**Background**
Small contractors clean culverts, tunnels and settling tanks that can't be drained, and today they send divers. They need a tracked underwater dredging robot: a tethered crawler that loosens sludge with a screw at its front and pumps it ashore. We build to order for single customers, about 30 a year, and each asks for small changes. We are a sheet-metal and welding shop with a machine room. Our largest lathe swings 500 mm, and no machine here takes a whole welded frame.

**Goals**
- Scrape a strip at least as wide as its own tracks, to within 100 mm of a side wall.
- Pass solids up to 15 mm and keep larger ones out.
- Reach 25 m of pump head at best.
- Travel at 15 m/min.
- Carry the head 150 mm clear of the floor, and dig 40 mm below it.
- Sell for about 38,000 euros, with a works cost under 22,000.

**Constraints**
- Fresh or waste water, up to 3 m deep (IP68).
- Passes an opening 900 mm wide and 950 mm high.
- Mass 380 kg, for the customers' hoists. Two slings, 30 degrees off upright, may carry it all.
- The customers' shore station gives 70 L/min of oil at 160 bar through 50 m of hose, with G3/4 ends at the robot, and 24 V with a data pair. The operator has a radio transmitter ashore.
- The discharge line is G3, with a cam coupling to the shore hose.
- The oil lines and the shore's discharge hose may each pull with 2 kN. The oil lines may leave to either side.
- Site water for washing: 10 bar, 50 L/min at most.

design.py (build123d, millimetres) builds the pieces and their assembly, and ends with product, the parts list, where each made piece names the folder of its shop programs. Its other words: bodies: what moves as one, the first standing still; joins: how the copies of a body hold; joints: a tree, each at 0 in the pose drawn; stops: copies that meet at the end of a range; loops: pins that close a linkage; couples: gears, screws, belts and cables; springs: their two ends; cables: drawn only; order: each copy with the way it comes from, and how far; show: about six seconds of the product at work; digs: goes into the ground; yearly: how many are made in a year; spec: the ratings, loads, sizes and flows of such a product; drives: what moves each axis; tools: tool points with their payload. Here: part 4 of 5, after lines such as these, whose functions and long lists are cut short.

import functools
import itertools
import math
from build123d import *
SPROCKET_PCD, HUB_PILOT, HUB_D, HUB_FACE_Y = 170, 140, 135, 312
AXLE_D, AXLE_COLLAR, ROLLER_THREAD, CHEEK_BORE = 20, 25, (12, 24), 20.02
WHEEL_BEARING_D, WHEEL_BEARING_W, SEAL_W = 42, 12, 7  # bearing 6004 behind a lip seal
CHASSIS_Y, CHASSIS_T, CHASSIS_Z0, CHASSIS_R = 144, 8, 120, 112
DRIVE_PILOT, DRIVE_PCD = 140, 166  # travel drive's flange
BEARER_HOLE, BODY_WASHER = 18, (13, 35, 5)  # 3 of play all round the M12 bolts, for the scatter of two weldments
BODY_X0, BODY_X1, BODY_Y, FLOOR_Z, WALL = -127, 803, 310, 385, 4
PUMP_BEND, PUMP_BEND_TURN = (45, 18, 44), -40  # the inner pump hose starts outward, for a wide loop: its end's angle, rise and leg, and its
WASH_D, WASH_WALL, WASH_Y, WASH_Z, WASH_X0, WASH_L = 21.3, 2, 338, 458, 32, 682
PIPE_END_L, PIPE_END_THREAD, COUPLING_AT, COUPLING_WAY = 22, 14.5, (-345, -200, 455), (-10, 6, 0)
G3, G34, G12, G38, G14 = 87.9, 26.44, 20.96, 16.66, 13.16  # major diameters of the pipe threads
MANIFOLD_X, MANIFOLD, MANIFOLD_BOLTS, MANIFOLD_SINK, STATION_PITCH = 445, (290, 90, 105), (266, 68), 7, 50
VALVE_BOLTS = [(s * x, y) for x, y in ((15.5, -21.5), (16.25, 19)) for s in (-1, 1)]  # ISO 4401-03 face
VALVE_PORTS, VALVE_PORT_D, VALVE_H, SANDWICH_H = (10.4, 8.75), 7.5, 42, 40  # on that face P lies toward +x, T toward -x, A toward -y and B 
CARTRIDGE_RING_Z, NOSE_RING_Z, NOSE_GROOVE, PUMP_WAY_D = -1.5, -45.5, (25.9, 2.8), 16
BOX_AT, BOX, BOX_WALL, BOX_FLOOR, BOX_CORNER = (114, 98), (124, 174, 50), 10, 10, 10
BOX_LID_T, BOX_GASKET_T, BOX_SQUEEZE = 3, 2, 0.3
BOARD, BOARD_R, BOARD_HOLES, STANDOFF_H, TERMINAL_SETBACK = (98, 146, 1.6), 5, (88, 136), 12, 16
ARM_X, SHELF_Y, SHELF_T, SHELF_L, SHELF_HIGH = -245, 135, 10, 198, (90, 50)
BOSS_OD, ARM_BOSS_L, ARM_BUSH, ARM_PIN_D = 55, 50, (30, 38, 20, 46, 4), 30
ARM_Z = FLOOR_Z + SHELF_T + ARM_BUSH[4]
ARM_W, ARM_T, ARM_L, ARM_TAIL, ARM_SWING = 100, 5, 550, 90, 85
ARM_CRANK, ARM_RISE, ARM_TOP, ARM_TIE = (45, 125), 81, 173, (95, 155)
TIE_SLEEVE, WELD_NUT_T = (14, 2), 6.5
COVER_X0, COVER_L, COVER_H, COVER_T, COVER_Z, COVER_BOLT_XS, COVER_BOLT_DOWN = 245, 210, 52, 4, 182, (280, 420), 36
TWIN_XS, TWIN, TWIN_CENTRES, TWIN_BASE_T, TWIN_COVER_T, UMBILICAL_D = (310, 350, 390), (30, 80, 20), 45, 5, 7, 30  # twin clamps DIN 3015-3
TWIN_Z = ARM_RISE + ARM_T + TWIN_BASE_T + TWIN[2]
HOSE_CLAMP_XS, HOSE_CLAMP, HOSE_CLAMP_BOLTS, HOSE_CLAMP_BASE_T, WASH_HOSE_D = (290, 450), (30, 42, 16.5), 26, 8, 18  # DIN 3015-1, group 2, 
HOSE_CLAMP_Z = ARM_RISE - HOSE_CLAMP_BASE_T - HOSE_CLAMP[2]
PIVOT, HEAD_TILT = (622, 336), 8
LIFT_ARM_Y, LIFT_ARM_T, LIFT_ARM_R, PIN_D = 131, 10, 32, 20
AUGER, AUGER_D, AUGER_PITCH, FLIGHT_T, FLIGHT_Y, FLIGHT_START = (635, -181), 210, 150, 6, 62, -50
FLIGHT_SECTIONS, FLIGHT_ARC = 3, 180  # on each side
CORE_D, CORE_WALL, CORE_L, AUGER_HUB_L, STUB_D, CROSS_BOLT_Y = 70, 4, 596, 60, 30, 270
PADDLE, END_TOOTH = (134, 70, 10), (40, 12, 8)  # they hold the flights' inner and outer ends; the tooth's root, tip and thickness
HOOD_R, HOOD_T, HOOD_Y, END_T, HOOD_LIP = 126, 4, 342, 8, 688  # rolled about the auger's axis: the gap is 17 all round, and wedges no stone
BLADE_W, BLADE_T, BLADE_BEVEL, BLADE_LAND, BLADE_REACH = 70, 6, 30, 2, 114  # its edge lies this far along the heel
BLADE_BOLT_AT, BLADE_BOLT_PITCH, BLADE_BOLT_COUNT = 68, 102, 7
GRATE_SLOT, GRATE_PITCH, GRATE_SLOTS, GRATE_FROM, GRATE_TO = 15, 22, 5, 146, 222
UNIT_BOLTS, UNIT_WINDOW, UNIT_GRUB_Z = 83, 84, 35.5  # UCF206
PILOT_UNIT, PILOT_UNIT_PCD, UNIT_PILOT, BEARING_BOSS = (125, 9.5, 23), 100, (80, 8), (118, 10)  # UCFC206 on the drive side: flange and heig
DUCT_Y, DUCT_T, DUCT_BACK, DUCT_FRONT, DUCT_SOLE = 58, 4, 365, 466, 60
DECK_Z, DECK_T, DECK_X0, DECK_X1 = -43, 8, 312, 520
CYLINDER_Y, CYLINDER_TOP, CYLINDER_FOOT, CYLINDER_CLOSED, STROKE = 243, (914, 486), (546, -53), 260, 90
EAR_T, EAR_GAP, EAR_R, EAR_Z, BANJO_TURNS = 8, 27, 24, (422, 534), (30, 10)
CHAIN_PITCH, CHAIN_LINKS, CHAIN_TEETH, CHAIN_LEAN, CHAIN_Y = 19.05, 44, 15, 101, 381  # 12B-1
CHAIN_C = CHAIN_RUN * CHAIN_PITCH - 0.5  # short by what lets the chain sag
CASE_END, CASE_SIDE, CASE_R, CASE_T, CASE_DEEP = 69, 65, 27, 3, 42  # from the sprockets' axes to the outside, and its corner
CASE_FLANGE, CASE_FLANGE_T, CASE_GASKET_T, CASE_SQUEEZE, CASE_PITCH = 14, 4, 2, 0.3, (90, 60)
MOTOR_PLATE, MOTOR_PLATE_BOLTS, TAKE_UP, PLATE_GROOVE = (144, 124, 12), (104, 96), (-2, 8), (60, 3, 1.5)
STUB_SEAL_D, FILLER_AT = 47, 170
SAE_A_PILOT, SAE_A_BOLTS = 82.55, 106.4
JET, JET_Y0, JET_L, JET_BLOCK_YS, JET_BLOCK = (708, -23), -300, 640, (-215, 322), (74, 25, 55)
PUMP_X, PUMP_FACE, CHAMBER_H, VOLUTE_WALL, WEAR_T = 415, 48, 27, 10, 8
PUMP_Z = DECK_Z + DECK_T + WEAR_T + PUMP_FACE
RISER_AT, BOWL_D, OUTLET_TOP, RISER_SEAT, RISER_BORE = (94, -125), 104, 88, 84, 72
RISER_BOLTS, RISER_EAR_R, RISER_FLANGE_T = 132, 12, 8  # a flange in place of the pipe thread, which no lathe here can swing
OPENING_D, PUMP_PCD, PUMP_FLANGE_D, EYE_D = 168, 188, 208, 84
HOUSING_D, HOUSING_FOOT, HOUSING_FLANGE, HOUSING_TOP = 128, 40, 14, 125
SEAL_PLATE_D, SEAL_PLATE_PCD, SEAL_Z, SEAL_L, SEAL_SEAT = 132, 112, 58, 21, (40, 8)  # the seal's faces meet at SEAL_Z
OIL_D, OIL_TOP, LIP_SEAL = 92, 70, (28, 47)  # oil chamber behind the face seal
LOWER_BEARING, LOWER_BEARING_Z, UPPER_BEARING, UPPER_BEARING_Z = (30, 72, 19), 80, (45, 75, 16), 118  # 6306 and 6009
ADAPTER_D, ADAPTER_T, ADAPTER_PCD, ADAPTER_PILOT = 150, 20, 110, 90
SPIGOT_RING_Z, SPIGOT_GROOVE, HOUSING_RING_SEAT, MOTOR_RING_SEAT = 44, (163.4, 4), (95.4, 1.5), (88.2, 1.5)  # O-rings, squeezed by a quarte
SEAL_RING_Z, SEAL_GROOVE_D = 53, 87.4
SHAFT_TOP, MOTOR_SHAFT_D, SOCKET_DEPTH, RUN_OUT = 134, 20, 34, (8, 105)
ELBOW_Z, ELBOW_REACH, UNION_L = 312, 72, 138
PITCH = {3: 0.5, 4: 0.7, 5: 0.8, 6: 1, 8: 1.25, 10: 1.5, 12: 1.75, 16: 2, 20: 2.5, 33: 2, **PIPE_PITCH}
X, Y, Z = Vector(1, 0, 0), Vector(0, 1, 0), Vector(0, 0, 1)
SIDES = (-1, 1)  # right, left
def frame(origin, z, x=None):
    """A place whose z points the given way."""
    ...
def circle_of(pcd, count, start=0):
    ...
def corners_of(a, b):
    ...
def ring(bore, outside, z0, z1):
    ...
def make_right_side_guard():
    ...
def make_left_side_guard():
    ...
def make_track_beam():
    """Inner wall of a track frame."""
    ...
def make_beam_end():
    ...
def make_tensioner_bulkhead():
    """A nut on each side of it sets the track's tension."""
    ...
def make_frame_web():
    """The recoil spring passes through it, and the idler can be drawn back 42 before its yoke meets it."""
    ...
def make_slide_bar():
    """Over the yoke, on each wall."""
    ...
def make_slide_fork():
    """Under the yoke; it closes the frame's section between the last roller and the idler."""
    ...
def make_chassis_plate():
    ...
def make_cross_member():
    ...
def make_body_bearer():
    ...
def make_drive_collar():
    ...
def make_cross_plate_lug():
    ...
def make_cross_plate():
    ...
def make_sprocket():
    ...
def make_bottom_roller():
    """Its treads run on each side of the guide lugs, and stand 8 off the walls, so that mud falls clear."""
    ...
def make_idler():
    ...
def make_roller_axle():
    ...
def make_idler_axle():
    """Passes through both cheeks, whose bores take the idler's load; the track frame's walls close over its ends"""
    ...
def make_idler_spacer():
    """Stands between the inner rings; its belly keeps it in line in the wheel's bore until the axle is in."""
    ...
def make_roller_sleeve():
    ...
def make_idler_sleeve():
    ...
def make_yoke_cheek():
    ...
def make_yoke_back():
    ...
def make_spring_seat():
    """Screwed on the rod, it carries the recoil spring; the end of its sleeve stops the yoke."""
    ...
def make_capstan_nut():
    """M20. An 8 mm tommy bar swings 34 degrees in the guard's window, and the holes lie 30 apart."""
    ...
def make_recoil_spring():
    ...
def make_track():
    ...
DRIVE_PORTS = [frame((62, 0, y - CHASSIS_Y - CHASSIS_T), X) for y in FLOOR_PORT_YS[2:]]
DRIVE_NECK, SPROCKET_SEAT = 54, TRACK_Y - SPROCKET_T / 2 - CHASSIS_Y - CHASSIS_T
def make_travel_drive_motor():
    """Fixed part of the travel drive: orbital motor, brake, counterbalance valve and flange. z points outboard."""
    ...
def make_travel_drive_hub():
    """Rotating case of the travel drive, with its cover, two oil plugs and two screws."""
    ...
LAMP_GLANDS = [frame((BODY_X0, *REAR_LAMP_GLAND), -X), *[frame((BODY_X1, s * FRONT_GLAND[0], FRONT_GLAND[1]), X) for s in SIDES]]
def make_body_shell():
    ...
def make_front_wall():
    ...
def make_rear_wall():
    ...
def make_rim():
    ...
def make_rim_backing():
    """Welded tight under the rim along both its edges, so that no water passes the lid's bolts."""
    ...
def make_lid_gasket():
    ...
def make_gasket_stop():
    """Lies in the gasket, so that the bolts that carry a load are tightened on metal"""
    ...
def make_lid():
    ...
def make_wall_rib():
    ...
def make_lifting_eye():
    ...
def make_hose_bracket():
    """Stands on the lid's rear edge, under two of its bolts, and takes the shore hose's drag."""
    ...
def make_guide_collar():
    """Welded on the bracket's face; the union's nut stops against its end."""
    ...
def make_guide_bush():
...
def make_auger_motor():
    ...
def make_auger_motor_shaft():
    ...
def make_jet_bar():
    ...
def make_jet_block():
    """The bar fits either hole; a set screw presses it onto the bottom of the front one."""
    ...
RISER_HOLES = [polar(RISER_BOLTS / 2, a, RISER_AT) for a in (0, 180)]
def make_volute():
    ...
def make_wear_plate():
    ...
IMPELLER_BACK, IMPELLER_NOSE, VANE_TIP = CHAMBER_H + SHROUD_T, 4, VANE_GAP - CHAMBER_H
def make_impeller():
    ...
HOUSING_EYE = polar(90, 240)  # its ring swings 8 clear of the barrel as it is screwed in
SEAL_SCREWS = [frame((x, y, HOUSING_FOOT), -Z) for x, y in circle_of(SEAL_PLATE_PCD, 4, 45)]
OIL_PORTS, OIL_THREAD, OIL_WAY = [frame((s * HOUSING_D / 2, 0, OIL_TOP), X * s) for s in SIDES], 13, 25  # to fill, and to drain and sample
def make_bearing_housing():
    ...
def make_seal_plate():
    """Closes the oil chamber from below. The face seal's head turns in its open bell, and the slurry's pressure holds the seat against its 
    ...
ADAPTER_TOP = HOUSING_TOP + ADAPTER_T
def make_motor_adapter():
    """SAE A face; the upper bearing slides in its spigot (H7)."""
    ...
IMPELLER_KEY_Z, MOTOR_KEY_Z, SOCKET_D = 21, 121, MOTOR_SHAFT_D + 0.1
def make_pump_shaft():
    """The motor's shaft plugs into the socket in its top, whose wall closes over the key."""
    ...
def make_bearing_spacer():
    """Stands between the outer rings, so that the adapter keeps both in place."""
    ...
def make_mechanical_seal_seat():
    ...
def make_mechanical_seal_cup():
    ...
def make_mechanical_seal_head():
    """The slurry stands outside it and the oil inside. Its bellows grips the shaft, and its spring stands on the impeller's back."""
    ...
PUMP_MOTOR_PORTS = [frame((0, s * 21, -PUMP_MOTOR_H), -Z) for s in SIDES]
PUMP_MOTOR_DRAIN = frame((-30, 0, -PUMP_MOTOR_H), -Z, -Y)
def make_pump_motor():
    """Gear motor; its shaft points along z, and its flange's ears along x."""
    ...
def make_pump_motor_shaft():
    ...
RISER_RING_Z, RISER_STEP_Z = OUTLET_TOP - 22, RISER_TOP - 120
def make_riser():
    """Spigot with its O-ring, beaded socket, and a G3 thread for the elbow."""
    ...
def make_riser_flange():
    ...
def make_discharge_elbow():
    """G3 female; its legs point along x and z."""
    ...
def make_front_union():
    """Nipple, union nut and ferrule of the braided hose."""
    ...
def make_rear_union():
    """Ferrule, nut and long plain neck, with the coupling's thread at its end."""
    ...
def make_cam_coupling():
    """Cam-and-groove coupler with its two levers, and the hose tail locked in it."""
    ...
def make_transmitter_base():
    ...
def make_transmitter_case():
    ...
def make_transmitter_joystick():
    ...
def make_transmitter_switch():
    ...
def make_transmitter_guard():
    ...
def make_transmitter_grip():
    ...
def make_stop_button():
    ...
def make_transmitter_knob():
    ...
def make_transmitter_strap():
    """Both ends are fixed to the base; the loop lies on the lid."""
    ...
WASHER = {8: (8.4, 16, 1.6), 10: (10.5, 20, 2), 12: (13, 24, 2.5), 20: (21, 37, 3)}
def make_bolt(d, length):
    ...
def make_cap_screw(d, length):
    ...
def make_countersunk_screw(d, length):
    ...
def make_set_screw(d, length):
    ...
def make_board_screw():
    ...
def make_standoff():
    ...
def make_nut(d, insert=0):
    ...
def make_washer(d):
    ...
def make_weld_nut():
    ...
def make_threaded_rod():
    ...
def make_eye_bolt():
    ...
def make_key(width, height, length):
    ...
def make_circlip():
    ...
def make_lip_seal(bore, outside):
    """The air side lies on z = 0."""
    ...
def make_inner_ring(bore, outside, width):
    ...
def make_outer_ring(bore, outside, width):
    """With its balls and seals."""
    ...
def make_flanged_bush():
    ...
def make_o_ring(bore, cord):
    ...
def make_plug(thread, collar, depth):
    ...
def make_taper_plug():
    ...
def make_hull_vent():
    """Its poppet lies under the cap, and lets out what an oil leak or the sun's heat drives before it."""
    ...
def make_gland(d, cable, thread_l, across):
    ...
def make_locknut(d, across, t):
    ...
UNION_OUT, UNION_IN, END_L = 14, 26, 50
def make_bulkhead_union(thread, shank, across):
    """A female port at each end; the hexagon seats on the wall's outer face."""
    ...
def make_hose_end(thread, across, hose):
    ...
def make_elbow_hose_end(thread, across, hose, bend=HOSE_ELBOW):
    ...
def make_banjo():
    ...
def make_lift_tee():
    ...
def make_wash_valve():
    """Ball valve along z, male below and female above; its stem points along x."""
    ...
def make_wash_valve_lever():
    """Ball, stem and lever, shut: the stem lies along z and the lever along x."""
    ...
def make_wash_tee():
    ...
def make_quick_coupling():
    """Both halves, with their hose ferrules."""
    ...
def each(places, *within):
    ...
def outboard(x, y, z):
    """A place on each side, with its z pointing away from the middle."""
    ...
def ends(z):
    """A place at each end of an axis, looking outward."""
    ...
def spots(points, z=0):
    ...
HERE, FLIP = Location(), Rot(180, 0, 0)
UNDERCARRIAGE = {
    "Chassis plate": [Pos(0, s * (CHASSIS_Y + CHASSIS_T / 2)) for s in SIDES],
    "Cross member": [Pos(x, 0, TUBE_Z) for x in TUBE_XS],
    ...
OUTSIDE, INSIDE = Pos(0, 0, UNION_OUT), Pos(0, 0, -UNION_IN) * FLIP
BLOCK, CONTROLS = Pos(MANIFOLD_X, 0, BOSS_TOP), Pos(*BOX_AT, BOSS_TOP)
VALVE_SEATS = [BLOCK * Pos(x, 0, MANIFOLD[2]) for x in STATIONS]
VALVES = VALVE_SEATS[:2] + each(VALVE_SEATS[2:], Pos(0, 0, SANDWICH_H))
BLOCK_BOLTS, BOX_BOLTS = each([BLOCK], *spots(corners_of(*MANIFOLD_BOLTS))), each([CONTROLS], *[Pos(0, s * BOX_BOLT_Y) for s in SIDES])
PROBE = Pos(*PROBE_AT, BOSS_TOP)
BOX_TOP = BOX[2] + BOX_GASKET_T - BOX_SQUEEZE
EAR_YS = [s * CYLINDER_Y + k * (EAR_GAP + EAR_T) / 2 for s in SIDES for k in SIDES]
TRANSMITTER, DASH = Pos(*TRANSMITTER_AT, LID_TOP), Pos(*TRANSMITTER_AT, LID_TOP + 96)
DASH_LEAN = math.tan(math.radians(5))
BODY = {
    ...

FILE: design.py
    "Lamp gland locknut": LAMP_GLANDS,
    "Manifold": [BLOCK],
    "Manifold screw": each(BLOCK_BOLTS, Pos(0, 0, MANIFOLD[2] - MANIFOLD_SINK)),
    "Gallery plug": each([BLOCK], *GALLERY_ENDS),
    "Service hose end": each([BLOCK], *SMALL_SERVICE),
    "Relief valve": VALVE_SEATS[2:3],
    "Counterbalance valve": VALVE_SEATS[3:],
    "Pump valve": [BLOCK * CAVITY],
    "Cartridge O-ring": [BLOCK * CAVITY * Pos(0, 0, CARTRIDGE_RING_Z)],
    "Nose O-ring": [BLOCK * CAVITY * Pos(0, 0, NOSE_RING_Z)],
    "Proportional valve": VALVES[:2] + VALVES[3:],
    "Auger valve": VALVES[2:3],
    "Valve screw": each(VALVES[:2], *spots(VALVE_BOLTS, VALVE_H)),
    "Long valve screw": each(VALVES[2:], *spots(VALVE_BOLTS, VALVE_H)),
    "Control box": [CONTROLS],
    "Box bolt seal": each(BOX_BOLTS, Pos(0, 0, BOX_FLOOR)),
    "Box bolt": each(BOX_BOLTS, Pos(0, 0, BOX_FLOOR + 1)),

    "Standoff": each([CONTROLS], *spots(BOARD_POSTS, BOX_FLOOR)),
    "Driver board": [CONTROLS * Pos(0, 0, BOX_FLOOR + STANDOFF_H)],
    "Board screw": each([CONTROLS], *spots(BOARD_POSTS, BOX_FLOOR + STANDOFF_H + BOARD[2])),
    "Box gland": each([CONTROLS], *COIL_GLANDS, *SUPPLY_GLANDS[1:]),
    "Umbilical gland": [CONTROLS * SUPPLY_GLANDS[0]],
    "Box gasket": [CONTROLS * Pos(0, 0, BOX[2])],
    "Box lid": [CONTROLS * Pos(0, 0, BOX_TOP)],
    "Box lid screw": each([CONTROLS], *spots(BOX_SCREWS, BOX_TOP + BOX_LID_T)),
    "Leak probe": [PROBE],
    "Probe bolt": [PROBE * Pos(0, 0, 8)],
    "Transmitter base": [TRANSMITTER],
    "Transmitter case": [TRANSMITTER],
    "Transmitter guard": [DASH],
    "Transmitter joystick": [DASH * Pos(k * 52, 8) for k in (-1, 0, 1)],
    "Transmitter switch": [DASH * Pos(k * 26, -34) for k in range(-2, 3)],
    "Transmitter grip": [DASH * Pos(0, 18) * Rot(0, 0, a) for a in (180, 0)],
    "Stop button": [DASH * frame((116 - 30 * DASH_LEAN, -30, -18), (1, 0, DASH_LEAN))],
    "Transmitter knob": [DASH * frame((30 * DASH_LEAN - 116, -30, -18), (-1, 0, DASH_LEAN))],
    "Transmitter strap": [TRANSMITTER],
}

SHELF, ARM = Pos(ARM_X, 0, FLOOR_Z), Pos(ARM_X, 0, ARM_Z) * Rot(0, 0, 180)
TWINS = [ARM * Pos(x, 0, TWIN_Z) for x in TWIN_XS]
HOSE_CLAMPS = [ARM * Pos(x, 0, HOSE_CLAMP_Z) for x in HOSE_CLAMP_XS]
COVER_BOLTS = [ARM * frame((x, -s * (ARM_W / 2 + COVER_T), COVER_Z - COVER_BOLT_DOWN), -Y * s) for s in SIDES for x in COVER_BOLT_XS]

UMBILICAL_ARM = {
    "Arm shelf": [SHELF],
    "Arm boss": [SHELF],
    "Stop peg": each([SHELF], *spots(map(stop_place, SIDES), SHELF_T)),
    "Arm bush": each([SHELF], Pos(0, 0, SHELF_T), Pos(0, 0, -ARM_BOSS_L) * FLIP),
    "Arm floor": [ARM],
    "Right arm side": [ARM * Pos(0, ARM_W / 2 - ARM_T)],
    "Left arm side": [ARM * Pos(0, ARM_T - ARM_W / 2)],
    "Arm pad": [ARM * Pos(0, 0, ARM_T)],
    "Arm pin": [ARM],
    "Arm washer": [ARM * Pos(0, 0, -ARM_PIN_L) * FLIP],
    "Arm nut": [ARM * Pos(0, 0, -ARM_PIN_L - 3) * FLIP],
    "Twin clamp base": each(TWINS, Pos(0, 0, -TWIN[2] - TWIN_BASE_T)),
    "Lower twin clamp": each(TWINS, FLIP),
    "Upper twin clamp": TWINS,
    "Twin clamp cover": each(TWINS, Pos(0, 0, TWIN[2])),
    "Twin clamp bolt": each(TWINS, Pos(0, 0, TWIN[2] + TWIN_COVER_T)),
    "Hose clamp base": each(HOSE_CLAMPS, Pos(0, 0, ARM_RISE - HOSE_CLAMP_Z) * FLIP),
    "Upper hose clamp": HOSE_CLAMPS,
    "Lower hose clamp": each(HOSE_CLAMPS, FLIP),
    "Hose clamp bolt": each(HOSE_CLAMPS, *[Pos(0, s * HOSE_CLAMP_BOLTS / 2, -HOSE_CLAMP[2]) * FLIP for s in SIDES]),
    "Arm cover": [ARM * Pos(COVER_X0, 0, COVER_Z)],
    "Cover nut": each(COVER_BOLTS, Pos(0, 0, -COVER_T - ARM_T) * FLIP),
    "Cover washer": COVER_BOLTS,
    "Cover bolt": each(COVER_BOLTS, Pos(0, 0, WASHER[8][2])),
    "Tie nut": [ARM * frame((ARM_TIE[0], ARM_T - ARM_W / 2, ARM_TIE[1]), Y)],
    "Tie sleeve": [ARM * frame((ARM_TIE[0], ARM_T + WELD_NUT_T - ARM_W / 2, ARM_TIE[1]), Y)],
    "Tie bolt": [ARM * frame((ARM_TIE[0], ARM_W / 2, ARM_TIE[1]), Y)],
}

HEAD = Pos(PIVOT[0], 0, PIVOT[1]) * Rot(0, -HEAD_TILT, 0)


def side_view(y):
    """Lays the head's side view at y, with z pointing to the right."""
    return HEAD * frame((0, y, 0), -Y)


PIN_TOP, PIN_FOOT = Vector(CYLINDER_TOP[0], 0, CYLINDER_TOP[1]), (side_view(0) * Pos(CYLINDER_FOOT)).position
RAM_WAY, RAM_OUT = (PIN_FOOT - PIN_TOP).normalized(), (PIN_FOOT - PIN_TOP).length - CYLINDER_CLOSED
CYLINDERS = [frame(PIN_TOP + Y * s * CYLINDER_Y, RAM_WAY.cross(Y), RAM_WAY) for s in SIDES]
CYLINDER_PINS = [frame(pin + Y * s * (CYLINDER_Y + EAR_GAP / 2 + EAR_T), Y * s) for pin in (PIN_TOP, PIN_FOOT) for s in SIDES]
HOOD = HEAD * Pos(AUGER[0], 0, AUGER[1])
BLADE = HOOD * HEEL * Pos(BLADE_REACH, 0, -BLADE_T)
CHAIN = side_view(CHAIN_Y) * Pos(AUGER) * Rot(0, 0, CHAIN_LEAN)
AUGER_SPROCKET, MOTOR_SPROCKET = CHAIN * Rot(0, 0, 720 / CHAIN_TEETH), CHAIN * Pos(CHAIN_C, 0) * Rot(0, 0, 180 / CHAIN_TEETH)
SCREW = AUGER_SPROCKET * frame((0, 0, CHAIN_Y), -Z, -X)
SCREW_MOTOR, SCREW_MOTOR_SHAFT = (place * frame((0, 0, CHAIN_Y - MOTOR_Y), -Z, -X) for place in (CHAIN * Pos(CHAIN_C, 0), MOTOR_SPROCKET))
IDLE_END, DRIVE_END = (HOOD * frame((0, s * HOOD_Y, 0), -Y * s) for s in SIDES)
UNITS, UNIT_HOLES = [IDLE_END, DRIVE_END * Pos(0, 0, BEARING_BOSS[1] - UNIT_PILOT[1])], each([IDLE_END], *spots(corners_of(UNIT_BOLTS, UNIT_BOLTS)))
FLANGE_Y = HOOD_Y + END_T + CASE_GASKET_T - CASE_SQUEEZE + CASE_FLANGE_T
MOTOR_PLATE_HOLES = each([side_view(MOTOR_Y) * MOTOR_SEAT], *spots(corners_of(*MOTOR_PLATE_BOLTS)))
FLIGHT_TURNS = [k * FLIGHT_ARC for k in range(FLIGHT_SECTIONS)]
FLIGHT_END, FLIGHT_END_Y = SCREW * Rot(0, 0, FLIGHT_START + FLIGHT_SECTIONS * FLIGHT_ARC), FLIGHT_Y + AUGER_PITCH * FLIGHT_SECTIONS * FLIGHT_ARC / 360
CROSS_BOLT_AXES = [SCREW * frame((0, 0, s * CROSS_BOLT_Y), X) for s in SIDES]
JET_BAR = HEAD * frame((JET[0], JET_Y0, JET[1]), Y)
JET_BLOCKS = [HEAD * Pos(JET[0], y, HOOD_TOP) for y in JET_BLOCK_YS]
PUMP = HEAD * Pos(PUMP_X, 0, PUMP_Z)
PUMP_MOTOR, PUMP_MOTOR_SHAFT = PUMP * frame((0, 0, ADAPTER_TOP), -Z, Y), PUMP * Rot(0, 0, -90)
RISER = PUMP * Pos(RISER_AT)


def key_in(d, sunk, z):
    return frame((0, d / 2 - sunk, z), Y, Z)


HEAD_FRAME = {
    "Hood": [HOOD],
    "Scraper blade": [BLADE],
    "Blade screw": each([BLADE], *BLADE_SINKS),
    "Blade nut": [HOOD * HEEL * Pos(BLADE_BOLT_AT, y, HOOD_T) for y in BLADE_BOLT_YS],
    "Grate rib": [HEAD * Pos(0, (k - GRATE_SLOTS / 2) * GRATE_PITCH) for k in range(1, GRATE_SLOTS)],
    "Hood end plate": [HEAD * Pos(0, -HOOD_Y - END_T / 2)],
    "Drive end plate": [HEAD * Pos(0, HOOD_Y + END_T / 2)],
    "Bearing boss": [DRIVE_END],
    "Lift arm": [HEAD * Pos(0, s * (LIFT_ARM_Y + LIFT_ARM_T / 2)) for s in SIDES],
    "Pivot tube": [side_view(0)],
    "Duct side": [HEAD * Pos(0, s * (DUCT_Y + DUCT_T / 2)) for s in SIDES],
    "Duct floor": [HEAD],
    "Duct roof": [HEAD * Pos(ROOF_FOOT[0], 0, ROOF_FOOT[1]) * Rot(0, math.degrees(math.atan2(ROOF_FOOT[1] - DUCT_HEAD[1], DUCT_HEAD[0] - ROOF_FOOT[0])), 0)],
    "Pump deck": [HEAD * Pos(PUMP_X, 0, DECK_Z)],
    "Hood clevis": [HEAD * Pos(0, y) for y in EAR_YS],
    "Pivot bush": each([HEAD], *outboard(0, LIFT_ARM_Y + LIFT_ARM_T, 0)),
    "Jet block": JET_BLOCKS,
    "Jet set screw": each(JET_BLOCKS, Pos(0, 0, JET[1] - HOOD_TOP + WASH_D / 2 + 16)),
    "Jet bar": [JET_BAR],
    "Jet bar end": each([JET_BAR], FLIP, Pos(0, 0, JET_L)),
    "Jet plug": [JET_BAR * FLIP * Pos(0, 0, PIPE_END_L)],
    "Jet elbow": [JET_BAR * frame((0, 0, JET_L + PIPE_END_L), Z, -Y)],
    "Bearing unit": UNITS[:1],
    "Unit bolt": each(UNIT_HOLES, Pos(0, 0, 14)),
    "Unit nut": each(UNIT_HOLES, Pos(0, 0, -END_T) * FLIP),
    "Piloted unit": UNITS[1:],
    "Drive unit bolt": each([DRIVE_END], *spots(PILOT_UNIT_HOLES, BEARING_BOSS[1] + PILOT_UNIT[1])),
    "Stub seal": [side_view(HOOD_Y + END_T) * Pos(AUGER)],
    "Motor plate": [SCREW_MOTOR * FLIP],
    "Plate O-ring": [SCREW_MOTOR * Pos(0, 0, MOTOR_PLATE[2] - PLATE_GROOVE[2] / 2)],
    "Motor plate washer": MOTOR_PLATE_HOLES,
    "Motor plate bolt": each(MOTOR_PLATE_HOLES, Pos(0, 0, WASHER[10][2])),
    "Auger motor": [SCREW_MOTOR],
    "Auger motor bolt": each(each([SCREW_MOTOR], *spots(circle_of(SAE_A_BOLTS, 2), -14)), FLIP),
    "Auger hose end": each([SCREW_MOTOR], *AUGER_MOTOR_PORTS),
    "Chain": [CHAIN],
    "Chain case gasket": [side_view(HOOD_Y + END_T + CASE_GASKET_T) * CASE],
    "Chain case flange": [side_view(FLANGE_Y) * CASE],
    "Chain case band": [side_view(FLANGE_Y + CASE_DEEP) * CASE],
    "Chain case cover": [side_view(FLANGE_Y + CASE_DEEP + CASE_T) * CASE],
    "Chain case bolt": each(each([side_view(FLANGE_Y) * CASE], *spots(CASE_SCREWS)), FLIP),
    "Filler plug": [side_view(HOOD_Y) * Pos(FILLER)],
    "Wear plate": [PUMP],
    "Volute": [PUMP],
    "Volute O-ring": [PUMP * Pos(0, 0, s * SPIGOT_RING_Z) for s in SIDES],
    "Deck bolt": each(each([PUMP], *spots(DECK_BOLTS, DECK_Z - PUMP_Z)), FLIP),
    "Bearing housing": [PUMP],
    "Housing bolt": each([PUMP], *spots(circle_of(PUMP_PCD, 6, 30), PUMP_FACE + HOUSING_FLANGE)),
    "Eye bolt": [PUMP * Pos(*HOUSING_EYE, PUMP_FACE + HOUSING_FLANGE) * Rot(0, 0, -30)],
    "Oil plug": each([PUMP], *OIL_PORTS),
    "Seal plate": [PUMP],
    "Seal plate O-ring": [PUMP * Pos(0, 0, SEAL_RING_Z)],
    "Seal plate screw": each([PUMP], *SEAL_SCREWS),
    "Mechanical seal seat": [PUMP * Pos(0, 0, SEAL_Z)],
    "Mechanical seal cup": [PUMP * Pos(0, 0, SEAL_Z)],
    "Pump lip seal": [PUMP * Pos(0, 0, LOWER_BEARING_Z - 1) * FLIP],
    "Lower bearing outer": [PUMP * Pos(0, 0, LOWER_BEARING_Z)],
    "Upper bearing outer": [PUMP * Pos(0, 0, UPPER_BEARING_Z)],
    "Bearing spacer": [PUMP * Pos(0, 0, LOWER_BEARING_Z + LOWER_BEARING[2])],
    "Housing O-ring": [PUMP * Pos(0, 0, HOUSING_TOP - HOUSING_RING_SEAT[1] / 2)],
    "Motor adapter": [PUMP],
    "Motor O-ring": [SCREW_MOTOR * Pos(0, 0, MOTOR_RING_SEAT[1] / 2), PUMP * Pos(0, 0, ADAPTER_TOP - MOTOR_RING_SEAT[1] / 2)],
    "Adapter screw": each([PUMP], *spots(circle_of(ADAPTER_PCD, 4, 45), ADAPTER_TOP - 9)),
    "Pump motor": [PUMP_MOTOR],
    "Pump motor screw": each([PUMP], *spots(circle_of(SAE_A_BOLTS, 2, 90), ADAPTER_TOP + 12)),
    "Pump hose elbow": each([PUMP_MOTOR], *PUMP_MOTOR_PORTS),
    "Drain banjo": [PUMP_MOTOR * PUMP_MOTOR_DRAIN],
    "Riser": [RISER],
    "Riser O-ring": [RISER * Pos(0, 0, RISER_RING_Z)],
    "Riser flange": [RISER * Pos(0, 0, OUTLET_TOP)],
    "Riser bolt": each([PUMP], *spots(RISER_HOLES, OUTLET_TOP + RISER_FLANGE_T)),
    "Discharge elbow": [RISER * frame((0, 0, ELBOW_Z), -Z, -X)],
    "Front union": [RISER * frame((-ELBOW_REACH, 0, ELBOW_Z), -X)],
}

LIFT = {
    "Pivot pin": [side_view(0)],
    "Pivot washer": outboard(PIVOT[0], CHASSIS_Y + CHASSIS_T, PIVOT[1]),
    "Pivot bolt": outboard(PIVOT[0], CHASSIS_Y + CHASSIS_T + 2.5, PIVOT[1]),
    "Cylinder barrel": CYLINDERS,
    "Cylinder rod": each(CYLINDERS, Pos(RAM_OUT, 0)),
    "Banjo": [cylinder * port * Rot(0, 0, 180 + s * turn) for cylinder, s in zip(CYLINDERS, SIDES) for port, turn in zip(CYLINDER_PORTS, BANJO_TURNS)],
    "Cylinder pin": CYLINDER_PINS,
    "Circlip": each(CYLINDER_PINS, Pos(0, 0, -PIN_GRIP - 0.05) * FLIP),
}

AUGER_ROTOR = {
    "Auger tube": [SCREW],
    "Auger hub": each([SCREW], *ends(CORE_L / 2)),
    "Right hand flight": [SCREW * Pos(0, 0, FLIGHT_Y + AUGER_PITCH * a / 360) * Rot(0, 0, FLIGHT_START + a) for a in FLIGHT_TURNS],
    "Left hand flight": [SCREW * Pos(0, 0, -FLIGHT_Y - AUGER_PITCH * a / 360) * Rot(180, 0, -FLIGHT_START - a) for a in FLIGHT_TURNS],
    "Paddle": [SCREW * Rot(0, 0, FLIGHT_START + a) * Pos(CORE_D / 2, 0) for a in (0, 180)],
    "End tooth": [FLIGHT_END * frame((CORE_D / 2, END_TOOTH[2] * (s > 0), s * FLIGHT_END_Y), Z * s, X) for s in SIDES],
    "Idle stub": [SCREW * FLIP],
    "Drive stub": [SCREW],
    "Cross bolt": each(CROSS_BOLT_AXES, Pos(0, 0, CORE_D / 2)),
    "Cross bolt nut": each(CROSS_BOLT_AXES, Pos(0, 0, -CORE_D / 2) * FLIP),
    "Bearing unit inner ring": UNITS[:1],
    "Piloted unit inner ring": UNITS[1:],
    "Grub screw": each(UNITS, *UNIT_GRUBS),
}

CHAIN_DRIVE = {
    "Auger motor shaft": [SCREW_MOTOR_SHAFT],
    "Chain sprocket": [AUGER_SPROCKET, MOTOR_SPROCKET],
    "Sprocket key": [SCREW * key_in(25, 4, SPROCKET_KEY_Y), SCREW_MOTOR_SHAFT * key_in(25, 4, SPROCKET_KEY_Y - MOTOR_Y)],
    "Sprocket set screw": each([AUGER_SPROCKET, MOTOR_SPROCKET], frame((32.5, 0, 20), X)),
}

PUMP_ROTOR = {
    "Pump shaft": [PUMP],
    "Lower bearing inner": HEAD_FRAME["Lower bearing outer"],
    "Upper bearing inner": HEAD_FRAME["Upper bearing outer"],
    "Mechanical seal head": [PUMP],
    "Impeller": [PUMP * Rot(0, 0, 90)],
    "Pump key": [PUMP * key_in(20, 3.5, IMPELLER_KEY_Z), PUMP_MOTOR_SHAFT * key_in(MOTOR_SHAFT_D, 3.5, MOTOR_KEY_Z)],
    "Impeller washer": [PUMP * Pos(0, 0, IMPELLER_NOSE) * FLIP],
    "Impeller bolt": [PUMP * Pos(0, 0, IMPELLER_NOSE - 4) * FLIP],
    "Pump motor shaft": [PUMP_MOTOR_SHAFT],
}

PLACES = UNDERCARRIAGE | BODY | UMBILICAL_ARM | HEAD_FRAME | LIFT | AUGER_ROTOR | CHAIN_DRIVE | PUMP_ROTOR


def copies(name, piece):
    return [place * piece for place in PLACES[name]]


if __name__ == "__main__":
    assembly = Compound(children=[
        *copies("Chassis plate", make_chassis_plate()),  # Chassis plate
        *copies("Cross member", make_cross_member()),  # Cross member
        *copies("Body bearer", make_body_bearer()),  # Body bearer
        *copies("Drive collar", make_drive_collar()),  # Drive collar
        *copies("Cross plate lug", make_cross_plate_lug()),  # Cross plate lug
        *copies("Cross plate", make_cross_plate()),  # Cross plate
        *copies("Cross plate washer", make_washer(10)),  # Cross plate washer
        *copies("Cross plate bolt", make_bolt(10, 20)),  # Cross plate bolt
        *copies("Track beam", make_track_beam()),  # Track beam
        *copies("Right side guard", make_right_side_guard()),  # Right side guard
        *copies("Left side guard", make_left_side_guard()),  # Left side guard
        *copies("Beam end", make_beam_end()),  # Beam end
        *copies("Tensioner bulkhead", make_tensioner_bulkhead()),  # Tensioner bulkhead
        *copies("Frame web", make_frame_web()),  # Frame web
        *copies("Slide bar", make_slide_bar()),  # Slide bar
        *copies("Slide fork", make_slide_fork()),  # Slide fork
        *copies("Bottom roller", make_bottom_roller()),  # Bottom roller
        *copies("Roller axle", make_roller_axle()),  # Roller axle
        *copies("Roller bearing inner", make_inner_ring(AXLE_D, WHEEL_BEARING_D, WHEEL_BEARING_W)),  # Roller bearing inner
        *copies("Roller bearing outer", make_outer_ring(AXLE_D, WHEEL_BEARING_D, WHEEL_BEARING_W)),  # Roller bearing outer
        *copies("Roller sleeve", make_roller_sleeve()),  # Roller sleeve
        *copies("Roller seal", make_lip_seal(AXLE_COLLAR, WHEEL_BEARING_D)),  # Roller seal
        *copies("Roller washer", make_washer(12)),  # Roller washer
        *copies("Roller bolt", make_bolt(12, 25)),  # Roller bolt
        *copies("Idler", make_idler()),  # Idler
        *copies("Idler axle", make_idler_axle()),  # Idler axle
        *copies("Idler spacer", make_idler_spacer()),  # Idler spacer
        *copies("Idler bearing inner", make_inner_ring(AXLE_D, WHEEL_BEARING_D, WHEEL_BEARING_W)),  # Idler bearing inner
        *copies("Idler bearing outer", make_outer_ring(AXLE_D, WHEEL_BEARING_D, WHEEL_BEARING_W)),  # Idler bearing outer
        *copies("Idler sleeve", make_idler_sleeve()),  # Idler sleeve
        *copies("Idler seal", make_lip_seal(AXLE_COLLAR, WHEEL_BEARING_D)),  # Idler seal
        *copies("Yoke cheek", make_yoke_cheek()),  # Yoke cheek
        *copies("Yoke back", make_yoke_back()),  # Yoke back
        *copies("Tension rod", make_threaded_rod()),  # Tension rod
        *copies("Lock nut", make_capstan_nut()),  # Lock nut
        *copies("Tension nut", make_capstan_nut()),  # Tension nut
        *copies("Spring seat", make_spring_seat()),  # Spring seat
        *copies("Recoil spring", make_recoil_spring()),  # Recoil spring
        *copies("Preload nut", make_nut(20, 6)),  # Preload nut
        *copies("Travel drive motor", make_travel_drive_motor()),  # Travel drive motor
        *copies("Travel drive hub", make_travel_drive_hub()),  # Travel drive hub
        *copies("Drive bolt", make_bolt(12, 25)),  # Drive bolt
        *copies("Drive hose end", make_hose_end(G14, 19, 13)),  # Drive hose end
        *copies("Sprocket", make_sprocket()),  # Sprocket
        *copies("Sprocket bolt", make_bolt(10, 35)),  # Sprocket bolt
        *copies("Track", make_track()),  # Track
        *copies("Body shell", make_body_shell()),  # Body shell
        *copies("Front wall", make_front_wall()),  # Front wall
        *copies("Rear wall", make_rear_wall()),  # Rear wall
        *copies("Rim", make_rim()),  # Rim
        *copies("Rim backing", make_rim_backing()),  # Rim backing
        *copies("Wall rib", make_wall_rib()),  # Wall rib
        *copies("Floor boss", make_floor_boss()),  # Floor boss
        *copies("Hull boss", make_hull_boss()),  # Hull boss
        *copies("Drain socket", make_pipe_end()),  # Drain socket
        *copies("Drain plug", make_plug(G38, 22, 12)),  # Drain plug
        *copies("Cylinder ear", make_cylinder_ear()),  # Cylinder ear
        *copies("Body washer", ring(*BODY_WASHER[:2], 0, BODY_WASHER[2])),  # Body washer
        *copies("Body bolt", make_bolt(12, 30)),  # Body bolt
        *copies("Lid gasket", make_lid_gasket()),  # Lid gasket
        *copies("Gasket stop", make_gasket_stop()),  # Gasket stop
        *copies("Lid", make_lid()),  # Lid
        *copies("Lifting eye", make_lifting_eye()),  # Lifting eye
        *copies("Lid bolt", make_bolt(8, 16)),  # Lid bolt
        *copies("Lifting eye bolt", make_bolt(8, 30)),  # Lifting eye bolt
        *copies("Long lid bolt", make_bolt(8, 25)),  # Long lid bolt
        *copies("Rail pad", make_weld_pad()),  # Rail pad
        *copies("Side rail", make_side_rail()),  # Side rail
        *copies("Rail post", make_rail_post()),  # Rail post
        *copies("Cross rail", make_cross_rail()),  # Cross rail
        *copies("Rail elbow", make_rail_elbow()),  # Rail elbow
        *copies("Rail tee", make_rail_tee()),  # Rail tee
        *copies("Wash pipe", make_wash_pipe()),  # Wash pipe
        *copies("Nozzle", make_nozzle()),  # Nozzle
        *copies("Wash pipe end", make_pipe_end()),  # Wash pipe end
        *copies("Clamp base", make_clamp_base()),  # Clamp base
        *copies("Inner clamp half", make_clamp_half()),  # Inner clamp half
        *copies("Outer clamp half", make_clamp_half()),  # Outer clamp half
        *copies("Clamp bolt", make_bolt(6, 45)),  # Clamp bolt
        *copies("Wash valve", make_wash_valve()),  # Wash valve
        *copies("Wash valve lever", make_wash_valve_lever()),  # Wash valve lever
        *copies("Wash tee", make_wash_tee()),  # Wash tee
        *copies("Wash supply elbow", make_elbow_hose_end(G38, 22, 18)),  # Wash supply elbow
        *copies("Wash hose end", make_hose_end(G38, 22, 18)),  # Wash hose end
        *copies("Wash plug", make_plug(G38, 22, 12)),  # Wash plug
        *copies("Quick coupling", make_quick_coupling()),  # Quick coupling
        *copies("Lamp pad", make_weld_pad()),  # Lamp pad
        *copies("Lamp stirrup", make_lamp_stirrup()),  # Lamp stirrup
        *copies("Lamp housing", make_lamp_housing()),  # Lamp housing
        *copies("Lamp face", make_lamp_face()),  # Lamp face
        *copies("Lamp lens", make_lamp_lens()),  # Lamp lens
        *copies("Lamp bolt", make_bolt(6, 12)),  # Lamp bolt
        *copies("Small union", make_bulkhead_union(G14, 20, 27)),  # Small union
        *copies("Small locknut", make_locknut(20, 27, 6)),  # Small locknut
        *copies("Bulkhead union", make_bulkhead_union(G12, 30, 41)),  # Bulkhead union
        *copies("Bulkhead locknut", make_locknut(30, 36, 8)),  # Bulkhead locknut
        *copies("Supply union", make_bulkhead_union(G34, 36, 46)),  # Supply union
        *copies("Supply locknut", make_locknut(36, 46, 9)),  # Supply locknut
        *copies("Hull vent", make_hull_vent()),  # Hull vent
        *copies("Outer hose end", make_hose_end(G14, 19, 13)),  # Outer hose end
        *copies("Drain hose end", make_hose_end(G14, 22, 18)),  # Drain hose end
        *copies("Inner hose end", make_hose_end(G14, 19, 13)),  # Inner hose end
        *copies("Auger line end", make_hose_end(G12, 27, 18)),  # Auger line end
        *copies("Pump line end", make_hose_end(G34, 32, 24)),  # Pump line end
        *copies("Pump line elbow", make_elbow_hose_end(G34, 32, 24, PUMP_BEND)),  # Pump line elbow
        *copies("Lift tee", make_lift_tee()),  # Lift tee
        *copies("Umbilical hose end", make_hose_end(G34, 32, UMBILICAL_D)),  # Umbilical hose end
        *copies("Supply hose end", make_hose_end(G34, 32, 24)),  # Supply hose end
        *copies("Body gland", make_gland(20, 12, 10, 24)),  # Body gland
        *copies("Gland locknut", make_locknut(20, 24, 4)),  # Gland locknut
        *copies("Lamp gland", make_gland(12, 6, 10, 17)),  # Lamp gland
        *copies("Lamp gland locknut", make_locknut(12, 17, 4)),  # Lamp gland locknut
        *copies("Manifold", make_manifold()),  # Manifold
        *copies("Manifold screw", make_cap_screw(8, 110)),  # Manifold screw
        *copies("Gallery plug", make_plug(G12, 26, 14)),  # Gallery plug
        *copies("Service hose end", make_hose_end(G14, 19, 13)),  # Service hose end
        *copies("Relief valve", make_sandwich_valve()),  # Relief valve
        *copies("Counterbalance valve", make_sandwich_valve()),  # Counterbalance valve
        *copies("Pump valve", make_pump_valve()),  # Pump valve
        *copies("Cartridge O-ring", make_o_ring(29.6, 2.9)),  # Cartridge O-ring
        *copies("Nose O-ring", make_o_ring(25.4, 2)),  # Nose O-ring
        *copies("Proportional valve", make_solenoid_valve()),  # Proportional valve
        *copies("Auger valve", make_solenoid_valve()),  # Auger valve
        *copies("Valve screw", make_cap_screw(5, 50)),  # Valve screw
        *copies("Long valve screw", make_cap_screw(5, 90)),  # Long valve screw
        *copies("Control box", make_control_box()),  # Control box
        *copies("Box bolt seal", ring(8.7, 14, 0, 1)),  # Box bolt seal
        *copies("Box bolt", make_bolt(8, 20)),  # Box bolt
        *copies("Standoff", make_standoff()),  # Standoff
        *copies("Driver board", make_driver_board()),  # Driver board
        *copies("Board screw", make_board_screw()),  # Board screw
        *copies("Box gland", make_gland(12, 6, 8, 14)),  # Box gland
        *copies("Umbilical gland", make_gland(20, 12, 10, 24)),  # Umbilical gland
        *copies("Box gasket", make_box_gasket()),  # Box gasket
        *copies("Box lid", make_box_lid()),  # Box lid
        *copies("Box lid screw", make_cap_screw(4, 12)),  # Box lid screw
        *copies("Leak probe", make_leak_probe()),  # Leak probe
        *copies("Probe bolt", make_bolt(8, 20)),  # Probe bolt
        *copies("Transmitter base", make_transmitter_base()),  # Transmitter base
        *copies("Transmitter case", make_transmitter_case()),  # Transmitter case
        *copies("Transmitter guard", make_transmitter_guard()),  # Transmitter guard
        *copies("Transmitter joystick", make_transmitter_joystick()),  # Transmitter joystick
        *copies("Transmitter switch", make_transmitter_switch()),  # Transmitter switch
        *copies("Transmitter grip", make_transmitter_grip()),  # Transmitter grip
        *copies("Stop button", make_stop_button()),  # Stop button
        *copies("Transmitter knob", make_transmitter_knob()),  # Transmitter knob

        *copies("Transmitter strap", make_transmitter_strap()),  # Transmitter strap
        *copies("Hose bracket", make_hose_bracket()),  # Hose bracket
        *copies("Guide collar", make_guide_collar()),  # Guide collar
        *copies("Guide bush", make_guide_bush()),  # Guide bush
        *copies("Rear union", make_rear_union()),  # Rear union
        *copies("Cam coupling", make_cam_coupling()),  # Cam coupling
        *copies("Hose saddle", make_hose_saddle()),  # Hose saddle
        *copies("Saddle sleeve", make_saddle_sleeve()),  # Saddle sleeve
        *copies("Saddle washer", make_washer(8)),  # Saddle washer
        *copies("Arm shelf", make_arm_shelf()),  # Arm shelf
        *copies("Arm boss", make_arm_boss()),  # Arm boss
        *copies("Stop peg", make_stop_peg()),  # Stop peg
        *copies("Arm bush", make_flanged_bush()),  # Arm bush
        *copies("Arm floor", make_arm_floor()),  # Arm floor
        *copies("Right arm side", make_right_arm_side()),  # Right arm side
        *copies("Left arm side", make_left_arm_side()),  # Left arm side
        *copies("Arm pad", make_arm_pad()),  # Arm pad
        *copies("Arm pin", make_arm_pin()),  # Arm pin
        *copies("Arm washer", make_washer(20)),  # Arm washer
        *copies("Arm nut", make_nut(20, 6)),  # Arm nut
        *copies("Twin clamp base", make_twin_clamp_base()),  # Twin clamp base
        *copies("Lower twin clamp", make_twin_clamp_half()),  # Lower twin clamp
        *copies("Upper twin clamp", make_twin_clamp_half()),  # Upper twin clamp
        *copies("Twin clamp cover", make_twin_clamp_cover()),  # Twin clamp cover
        *copies("Twin clamp bolt", make_bolt(8, 50)),  # Twin clamp bolt
        *copies("Hose clamp base", make_hose_clamp_base()),  # Hose clamp base
        *copies("Upper hose clamp", make_hose_clamp_half()),  # Upper hose clamp
        *copies("Lower hose clamp", make_hose_clamp_half()),  # Lower hose clamp
        *copies("Hose clamp bolt", make_bolt(6, 40)),  # Hose clamp bolt
        *copies("Arm cover", make_arm_cover()),  # Arm cover
        *copies("Cover nut", make_weld_nut()),  # Cover nut
        *copies("Cover washer", make_washer(8)),  # Cover washer
        *copies("Cover bolt", make_bolt(8, 20)),  # Cover bolt
        *copies("Tie nut", make_weld_nut()),  # Tie nut
        *copies("Tie sleeve", make_tie_sleeve()),  # Tie sleeve
        *copies("Tie bolt", make_bolt(8, 100)),  # Tie bolt
        *copies("Hood", make_hood()),  # Hood
        *copies("Scraper blade", make_scraper_blade()),  # Scraper blade
        *copies("Blade screw", make_countersunk_screw(8, 20)),  # Blade screw
        *copies("Blade nut", make_nut(8, 2.4)),  # Blade nut
        *copies("Grate rib", make_grate_rib()),  # Grate rib
        *copies("Hood end plate", make_hood_end_plate()),  # Hood end plate
        *copies("Drive end plate", make_drive_end_plate()),  # Drive end plate
        *copies("Bearing boss", make_bearing_boss()),  # Bearing boss
        *copies("Lift arm", make_lift_arm()),  # Lift arm
        *copies("Pivot tube", make_pivot_tube()),  # Pivot tube
        *copies("Duct side", make_duct_side()),  # Duct side
        *copies("Duct floor", make_duct_floor()),  # Duct floor
        *copies("Duct roof", make_duct_roof()),  # Duct roof
        *copies("Pump deck", make_pump_deck()),  # Pump deck
        *copies("Hood clevis", make_hood_clevis()),  # Hood clevis
        *copies("Pivot bush", make_pivot_bush()),  # Pivot bush
        *copies("Jet block", make_jet_block()),  # Jet block
        *copies("Jet set screw", make_bolt(8, 16)),  # Jet set screw
        *copies("Jet bar", make_jet_bar()),  # Jet bar
        *copies("Jet bar end", make_pipe_end()),  # Jet bar end
        *copies("Jet plug", make_plug(G38, 22, 12)),  # Jet plug
        *copies("Jet elbow", make_elbow_hose_end(G38, 22, 18)),  # Jet elbow
        *copies("Bearing unit", make_bearing_unit()),  # Bearing unit
        *copies("Unit bolt", make_bolt(10, 35)),  # Unit bolt
        *copies("Unit nut", make_nut(10, 3)),  # Unit nut
        *copies("Piloted unit", make_piloted_unit()),  # Piloted unit
        *copies("Drive unit bolt", make_cap_screw(10, 25)),  # Drive unit bolt
        *copies("Stub seal", make_lip_seal(STUB_D, STUB_SEAL_D)),  # Stub seal
        *copies("Motor plate", make_motor_plate()),  # Motor plate
        *copies("Plate O-ring", make_o_ring(60, 2)),  # Plate O-ring
        *copies("Motor plate washer", make_washer(10)),  # Motor plate washer
        *copies("Motor plate bolt", make_bolt(10, 25)),  # Motor plate bolt
        *copies("Auger motor", make_auger_motor()),  # Auger motor
        *copies("Auger motor bolt", make_cap_screw(12, 25)),  # Auger motor bolt
        *copies("Auger hose end", make_hose_end(G12, 27, 18)),  # Auger hose end
        *copies("Chain", make_chain()),  # Chain
        *copies("Chain case gasket", make_chain_case_gasket()),  # Chain case gasket
        *copies("Chain case flange", make_chain_case_flange()),  # Chain case flange
        *copies("Chain case band", make_chain_case_band()),  # Chain case band
        *copies("Chain case cover", make_chain_case_cover()),  # Chain case cover
        *copies("Chain case bolt", make_cap_screw(6, 12)),  # Chain case bolt
        *copies("Filler plug", make_plug(G14, 19, 12)),  # Filler plug
        *copies("Wear plate", make_wear_plate()),  # Wear plate
        *copies("Volute", make_volute()),  # Volute
        *copies("Volute O-ring", make_o_ring(162.7, 3)),  # Volute O-ring
        *copies("Deck bolt", make_bolt(8, 25)),  # Deck bolt
        *copies("Bearing housing", make_bearing_housing()),  # Bearing housing
        *copies("Housing bolt", make_bolt(8, 25)),  # Housing bolt
        *copies("Eye bolt", make_eye_bolt()),  # Eye bolt
        *copies("Oil plug", make_taper_plug()),  # Oil plug
        *copies("Seal plate", make_seal_plate()),  # Seal plate
        *copies("Seal plate O-ring", make_o_ring(86.7, 3)),  # Seal plate O-ring
        *copies("Seal plate screw", make_countersunk_screw(6, 20)),  # Seal plate screw
        *copies("Mechanical seal seat", make_mechanical_seal_seat()),  # Mechanical seal seat
        *copies("Mechanical seal cup", make_mechanical_seal_cup()),  # Mechanical seal cup
        *copies("Pump lip seal", make_lip_seal(*LIP_SEAL)),  # Pump lip seal
        *copies("Lower bearing outer", make_outer_ring(*LOWER_BEARING)),  # Lower bearing outer
        *copies("Upper bearing outer", make_outer_ring(*UPPER_BEARING)),  # Upper bearing outer
        *copies("Bearing spacer", make_bearing_spacer()),  # Bearing spacer
        *copies("Housing O-ring", make_o_ring(90, 2)),  # Housing O-ring
        *copies("Motor adapter", make_motor_adapter()),  # Motor adapter
        *copies("Motor O-ring", make_o_ring(83, 2)),  # Motor O-ring
        *copies("Adapter screw", make_cap_screw(8, 20)),  # Adapter screw
        *copies("Pump motor", make_pump_motor()),  # Pump motor
        *copies("Pump motor screw", make_cap_screw(10, 25)),  # Pump motor screw
        *copies("Pump hose elbow", make_elbow_hose_end(G34, 32, 24)),  # Pump hose elbow
        *copies("Drain banjo", make_banjo()),  # Drain banjo
        *copies("Riser", make_riser()),  # Riser
        *copies("Riser O-ring", make_o_ring(78.7, 3)),  # Riser O-ring
        *copies("Riser flange", make_riser_flange()),  # Riser flange
        *copies("Riser bolt", make_bolt(10, 25)),  # Riser bolt
        *copies("Discharge elbow", make_discharge_elbow()),  # Discharge elbow
        *copies("Front union", make_front_union()),  # Front union
        *copies("Pivot pin", make_pivot_pin()),  # Pivot pin
        *copies("Pivot washer", ring(10.5, 30, 0, 2.5)),  # Pivot washer
        *copies("Pivot bolt", make_bolt(10, 20)),  # Pivot bolt
        *copies("Cylinder barrel", make_cylinder_barrel()),  # Cylinder barrel
        *copies("Cylinder rod", make_cylinder_rod()),  # Cylinder rod
        *copies("Banjo", make_banjo()),  # Banjo
        *copies("Cylinder pin", make_cylinder_pin()),  # Cylinder pin
        *copies("Circlip", make_circlip()),  # Circlip
        *copies("Auger tube", make_auger_tube()),  # Auger tube
        *copies("Auger hub", make_auger_hub()),  # Auger hub
        *copies("Right hand flight", make_right_hand_flight()),  # Right hand flight
        *copies("Left hand flight", make_left_hand_flight()),  # Left hand flight
        *copies("Paddle", make_paddle()),  # Paddle
        *copies("End tooth", make_end_tooth()),  # End tooth
        *copies("Idle stub", make_idle_stub()),  # Idle stub
        *copies("Drive stub", make_drive_stub()),  # Drive stub
        *copies("Cross bolt", make_bolt(12, 90)),  # Cross bolt
        *copies("Cross bolt nut", make_nut(12, 3.6)),  # Cross bolt nut
        *copies("Bearing unit inner ring", make_bearing_unit_inner_ring()),  # Bearing unit inner ring
        *copies("Piloted unit inner ring", make_bearing_unit_inner_ring()),  # Piloted unit inner ring
        *copies("Grub screw", make_set_screw(6, 5)),  # Grub screw
        *copies("Auger motor shaft", make_auger_motor_shaft()),  # Auger motor shaft
        *copies("Chain sprocket", make_chain_sprocket()),  # Chain sprocket
        *copies("Sprocket key", make_key(8, 7, 32)),  # Sprocket key
        *copies("Sprocket set screw", make_set_screw(6, 20)),  # Sprocket set screw
        *copies("Pump shaft", make_pump_shaft()),  # Pump shaft
        *copies("Lower bearing inner", make_inner_ring(*LOWER_BEARING)),  # Lower bearing inner
        *copies("Upper bearing inner", make_inner_ring(*UPPER_BEARING)),  # Upper bearing inner
        *copies("Mechanical seal head", make_mechanical_seal_head()),  # Mechanical seal head
        *copies("Impeller", make_impeller()),  # Impeller
        *copies("Pump key", make_key(6, 6, 25)),  # Pump key
        *copies("Impeller washer", ring(8.4, 23, 0, 4)),  # Impeller washer
        *copies("Impeller bolt", make_bolt(8, 20)),  # Impeller bolt
        *copies("Pump motor shaft", make_pump_motor_shaft()),  # Pump motor shaft
    ])


# ---------------------------------------------------------------- Pieces

def made(name, material="stainless steel 304", finish="stainless steel"):
    return {"folder": name.lower().replace(" ", "_"), "material": material, "finish": finish}


def standard(name, finish="stainless steel"):
    return {"bought": name, "finish": finish}


def unit(name, grams, *threads, material="stainless steel", finish=None):
    return {"bought": name, "material": material, "finish": finish or material, "grams": grams, "threads": [t for group in threads for t in group]}


def thread(d, z0, z1, places=(HERE,), male=False, pitch=None):
    return [{"male": male, "d": d, "pitch": pitch or PITCH[d], "from": (p * Pos(0, 0, z0)).position, "to": (p * Pos(0, 0, z1)).position} for p in places]


def stud(d, length, pitch=None):
    return thread(d, 0, -length, male=True, pitch=pitch)


def bulkhead(name, grams, port, shank):
    return unit(name, grams, stud(shank, UNION_IN, 1.5), thread(port, 0, -15, (OUTSIDE, INSIDE)))


def locknut(name, grams, d, t, material="stainless steel"):
    return unit(name, grams, thread(d, -WALL, -WALL - t, pitch=1.5), material=material)


TRAVEL_DRIVE = "planetary travel drive with orbital motor, internal drain, brake and counterbalance valve, 600 N m, 160 bar"
RAM = "hydraulic cylinder 40/25 x 90, eye ends for 20 mm pins, 180 bar"
ORBITAL_MOTOR = "orbital hydraulic motor 160 cm3, internal drain, SAE A flange, 25 mm keyed shaft, 300 N m at 140 bar"
GEAR_MOTOR = "hydraulic gear motor 25 cm3, external case drain G1/4, anti-cavitation check, SAE A flange, 20 mm keyed shaft, 57 N m, 160 bar"
CARTRIDGE = "proportional flow control cartridge M33 x 2, ISO 7789, nitrile seals, pressure compensated, normally closed, 0 to 70 L/min, coil 24 V 30 W, 315 bar"
FLANGE_UNIT = "stainless flanged bearing unit SUCF206 with triple-lip seals"
SPIGOT_UNIT = "stainless piloted flange bearing unit SUCFC206, spigot 80 h8, with triple-lip seals"
LAMP = "underwater LED lamp 24 V 9 W, IP68"
RADIO = "radio remote control transmitter with three joysticks, stop button and battery"
BALL_VALVE = "ball valve G3/8, male and female, lever handle, 40 bar"
WHEEL_BEARING = "stainless ball bearing 6004-2RS C3, 20 x 42 x 12"
BEARING_6306, BEARING_6009 = "ball bearing 6306-2RS C3, 30 x 72 x 19", "ball bearing 6009-2RS, 45 x 75 x 16"
FACE_SEAL = "mechanical face seal 25 mm, silicon carbide, nitrile bellows, stainless spring, 10 bar from outside"
TWIN_CLAMP = unit("half of a twin pipe clamp DIN 3015-3 for 30 mm, ribbed", 28, material="PA6", finish="black plastic")
SMALL_HOSE_END = unit("crimped hose end G1/4 for DN6, with captive seal ISO 1179-2, 180 bar", 45, stud(G14, 11))
HOSE_END = unit("crimped hose end G1/2 for DN10, with captive seal ISO 1179-2, 180 bar", 110, stud(G12, 11))
LARGE_HOSE_END = unit("crimped hose end G3/4 for DN16, with captive seal ISO 1179-2, 180 bar", 170, stud(G34, 11))
BANJO = unit("banjo hose end G1/4 for DN6, with its bolt and sealing rings, 180 bar", 120, stud(G14, 10), material="steel", finish="brass")
WASH_ELBOW = unit("crimped hose elbow G3/8 for DN10", 130, stud(G38, 11), material="brass")
WASH_PLUG = unit("screw plug G3/8 with captive seal ISO 1179-2, stainless", 28, stud(G38, 12))
WELD_NUT = unit("hexagon weld nut DIN929 M8, stainless steel 304", 6, thread(8, 0, 6.5), material="stainless steel 304", finish="stainless steel")
CAPSTAN_NUT = made("Capstan nut", "phosphor bronze", "bronze")
PIPE_CLAMP = unit("half of a pipe clamp DIN 3015-1, group 3, for 21.3 mm, stainless", 170)
HOSE_CLAMP_HALF = unit("half of a pipe clamp DIN 3015-1, group 2, for 18 mm, stainless", 117)
WHEEL_SEAL = unit("rotary shaft seal 25 x 42 x 7, type AS, nbr, stainless spring", 9, material="rubber NBR", finish="black rubber")
GLAND_M20 = unit("submersible cable gland M20 x 1.5 for 8 to 13 mm, with O-ring, IP68 to 5 bar", 38, stud(20, 10, 1.5), material="brass", finish="nickel")
BLACK, GREY, RED = "black paint", "dark grey paint", "#d01818 paint"

PIECES = {name: made(name) for name in PLACES} | {
    "Sprocket": made("Sprocket", "steel C45", BLACK),
    "Bottom roller": made("Bottom roller", "steel C45", BLACK),
    "Idler": made("Idler", "ductile iron", BLACK),
    "Scraper blade": made("Scraper blade", "wear steel 450 HB", GREY),
    "Recoil spring": made("Recoil spring", "spring steel", BLACK),
    "Lid gasket": made("Lid gasket", "rubber NBR", "black rubber"),
    "Box gasket": made("Box gasket", "rubber NBR", "black rubber"),
    "Chain case gasket": made("Chain case gasket", "rubber NBR", "black rubber"),
    "Drive stub": made("Drive stub", "stainless steel 420"),
    "Pivot pin": made("Pivot pin", "stainless steel 420"),
    "Idler axle": made("Idler axle", "stainless steel 420"),
    "Roller sleeve": made("Roller sleeve", "stainless steel 420"),
    "Idler sleeve": made("Idler sleeve", "stainless steel 420"),
    "Lock nut": CAPSTAN_NUT,
    "Tension nut": CAPSTAN_NUT,
    "Rail pad": made("Weld pad"),
    "Lamp pad": made("Weld pad"),
    "Wash pipe end": made("Pipe end"),
    "Jet bar end": made("Pipe end"),
    "Drain socket": made("Pipe end"),
    "Manifold": made("Manifold", "aluminium 7075-T6", "aluminium"),
    "Control box": made("Control box", "aluminium 6061-T6", "aluminium"),
    "Box lid": made("Box lid", "aluminium 5052-H32", "aluminium"),
    "Driver board": made("Driver board", "FR4", "green"),
    "Pivot bush": made("Pivot bush", "phosphor bronze", "bronze"),
    "Guide bush": made("Guide bush", "phosphor bronze", "bronze"),
    "Hose saddle": made("Hose saddle", "acetal (POM)", "white plastic"),
    "Volute": made("Volute", "ductile iron", RED),
    "Bearing housing": made("Bearing housing", "cast iron", RED),
    "Impeller": made("Impeller", "alloy steel 42CrMo4", RED),
    "Wear plate": made("Wear plate", "alloy steel 42CrMo4", RED),

    "Track": unit("rubber track 150 x 72 x 37, steel cords and cores", 17000, material="rubber NR", finish="black rubber"),
    "Travel drive motor": unit(TRAVEL_DRIVE, 10000, thread(12, 0, 20, spots(circle_of(DRIVE_PCD, 8, 22.5))), thread(G14, 0, -16, DRIVE_PORTS), material="cast iron", finish=BLACK),
    "Travel drive hub": unit(TRAVEL_DRIVE, 7000, thread(10, 0, -18, spots(circle_of(SPROCKET_PCD, 8, 22.5), SPROCKET_SEAT)), material="cast iron", finish=RED),
    "Cylinder barrel": unit(RAM, 2034, thread(G14, 0, -12, CYLINDER_PORTS), material="steel", finish=GREY),
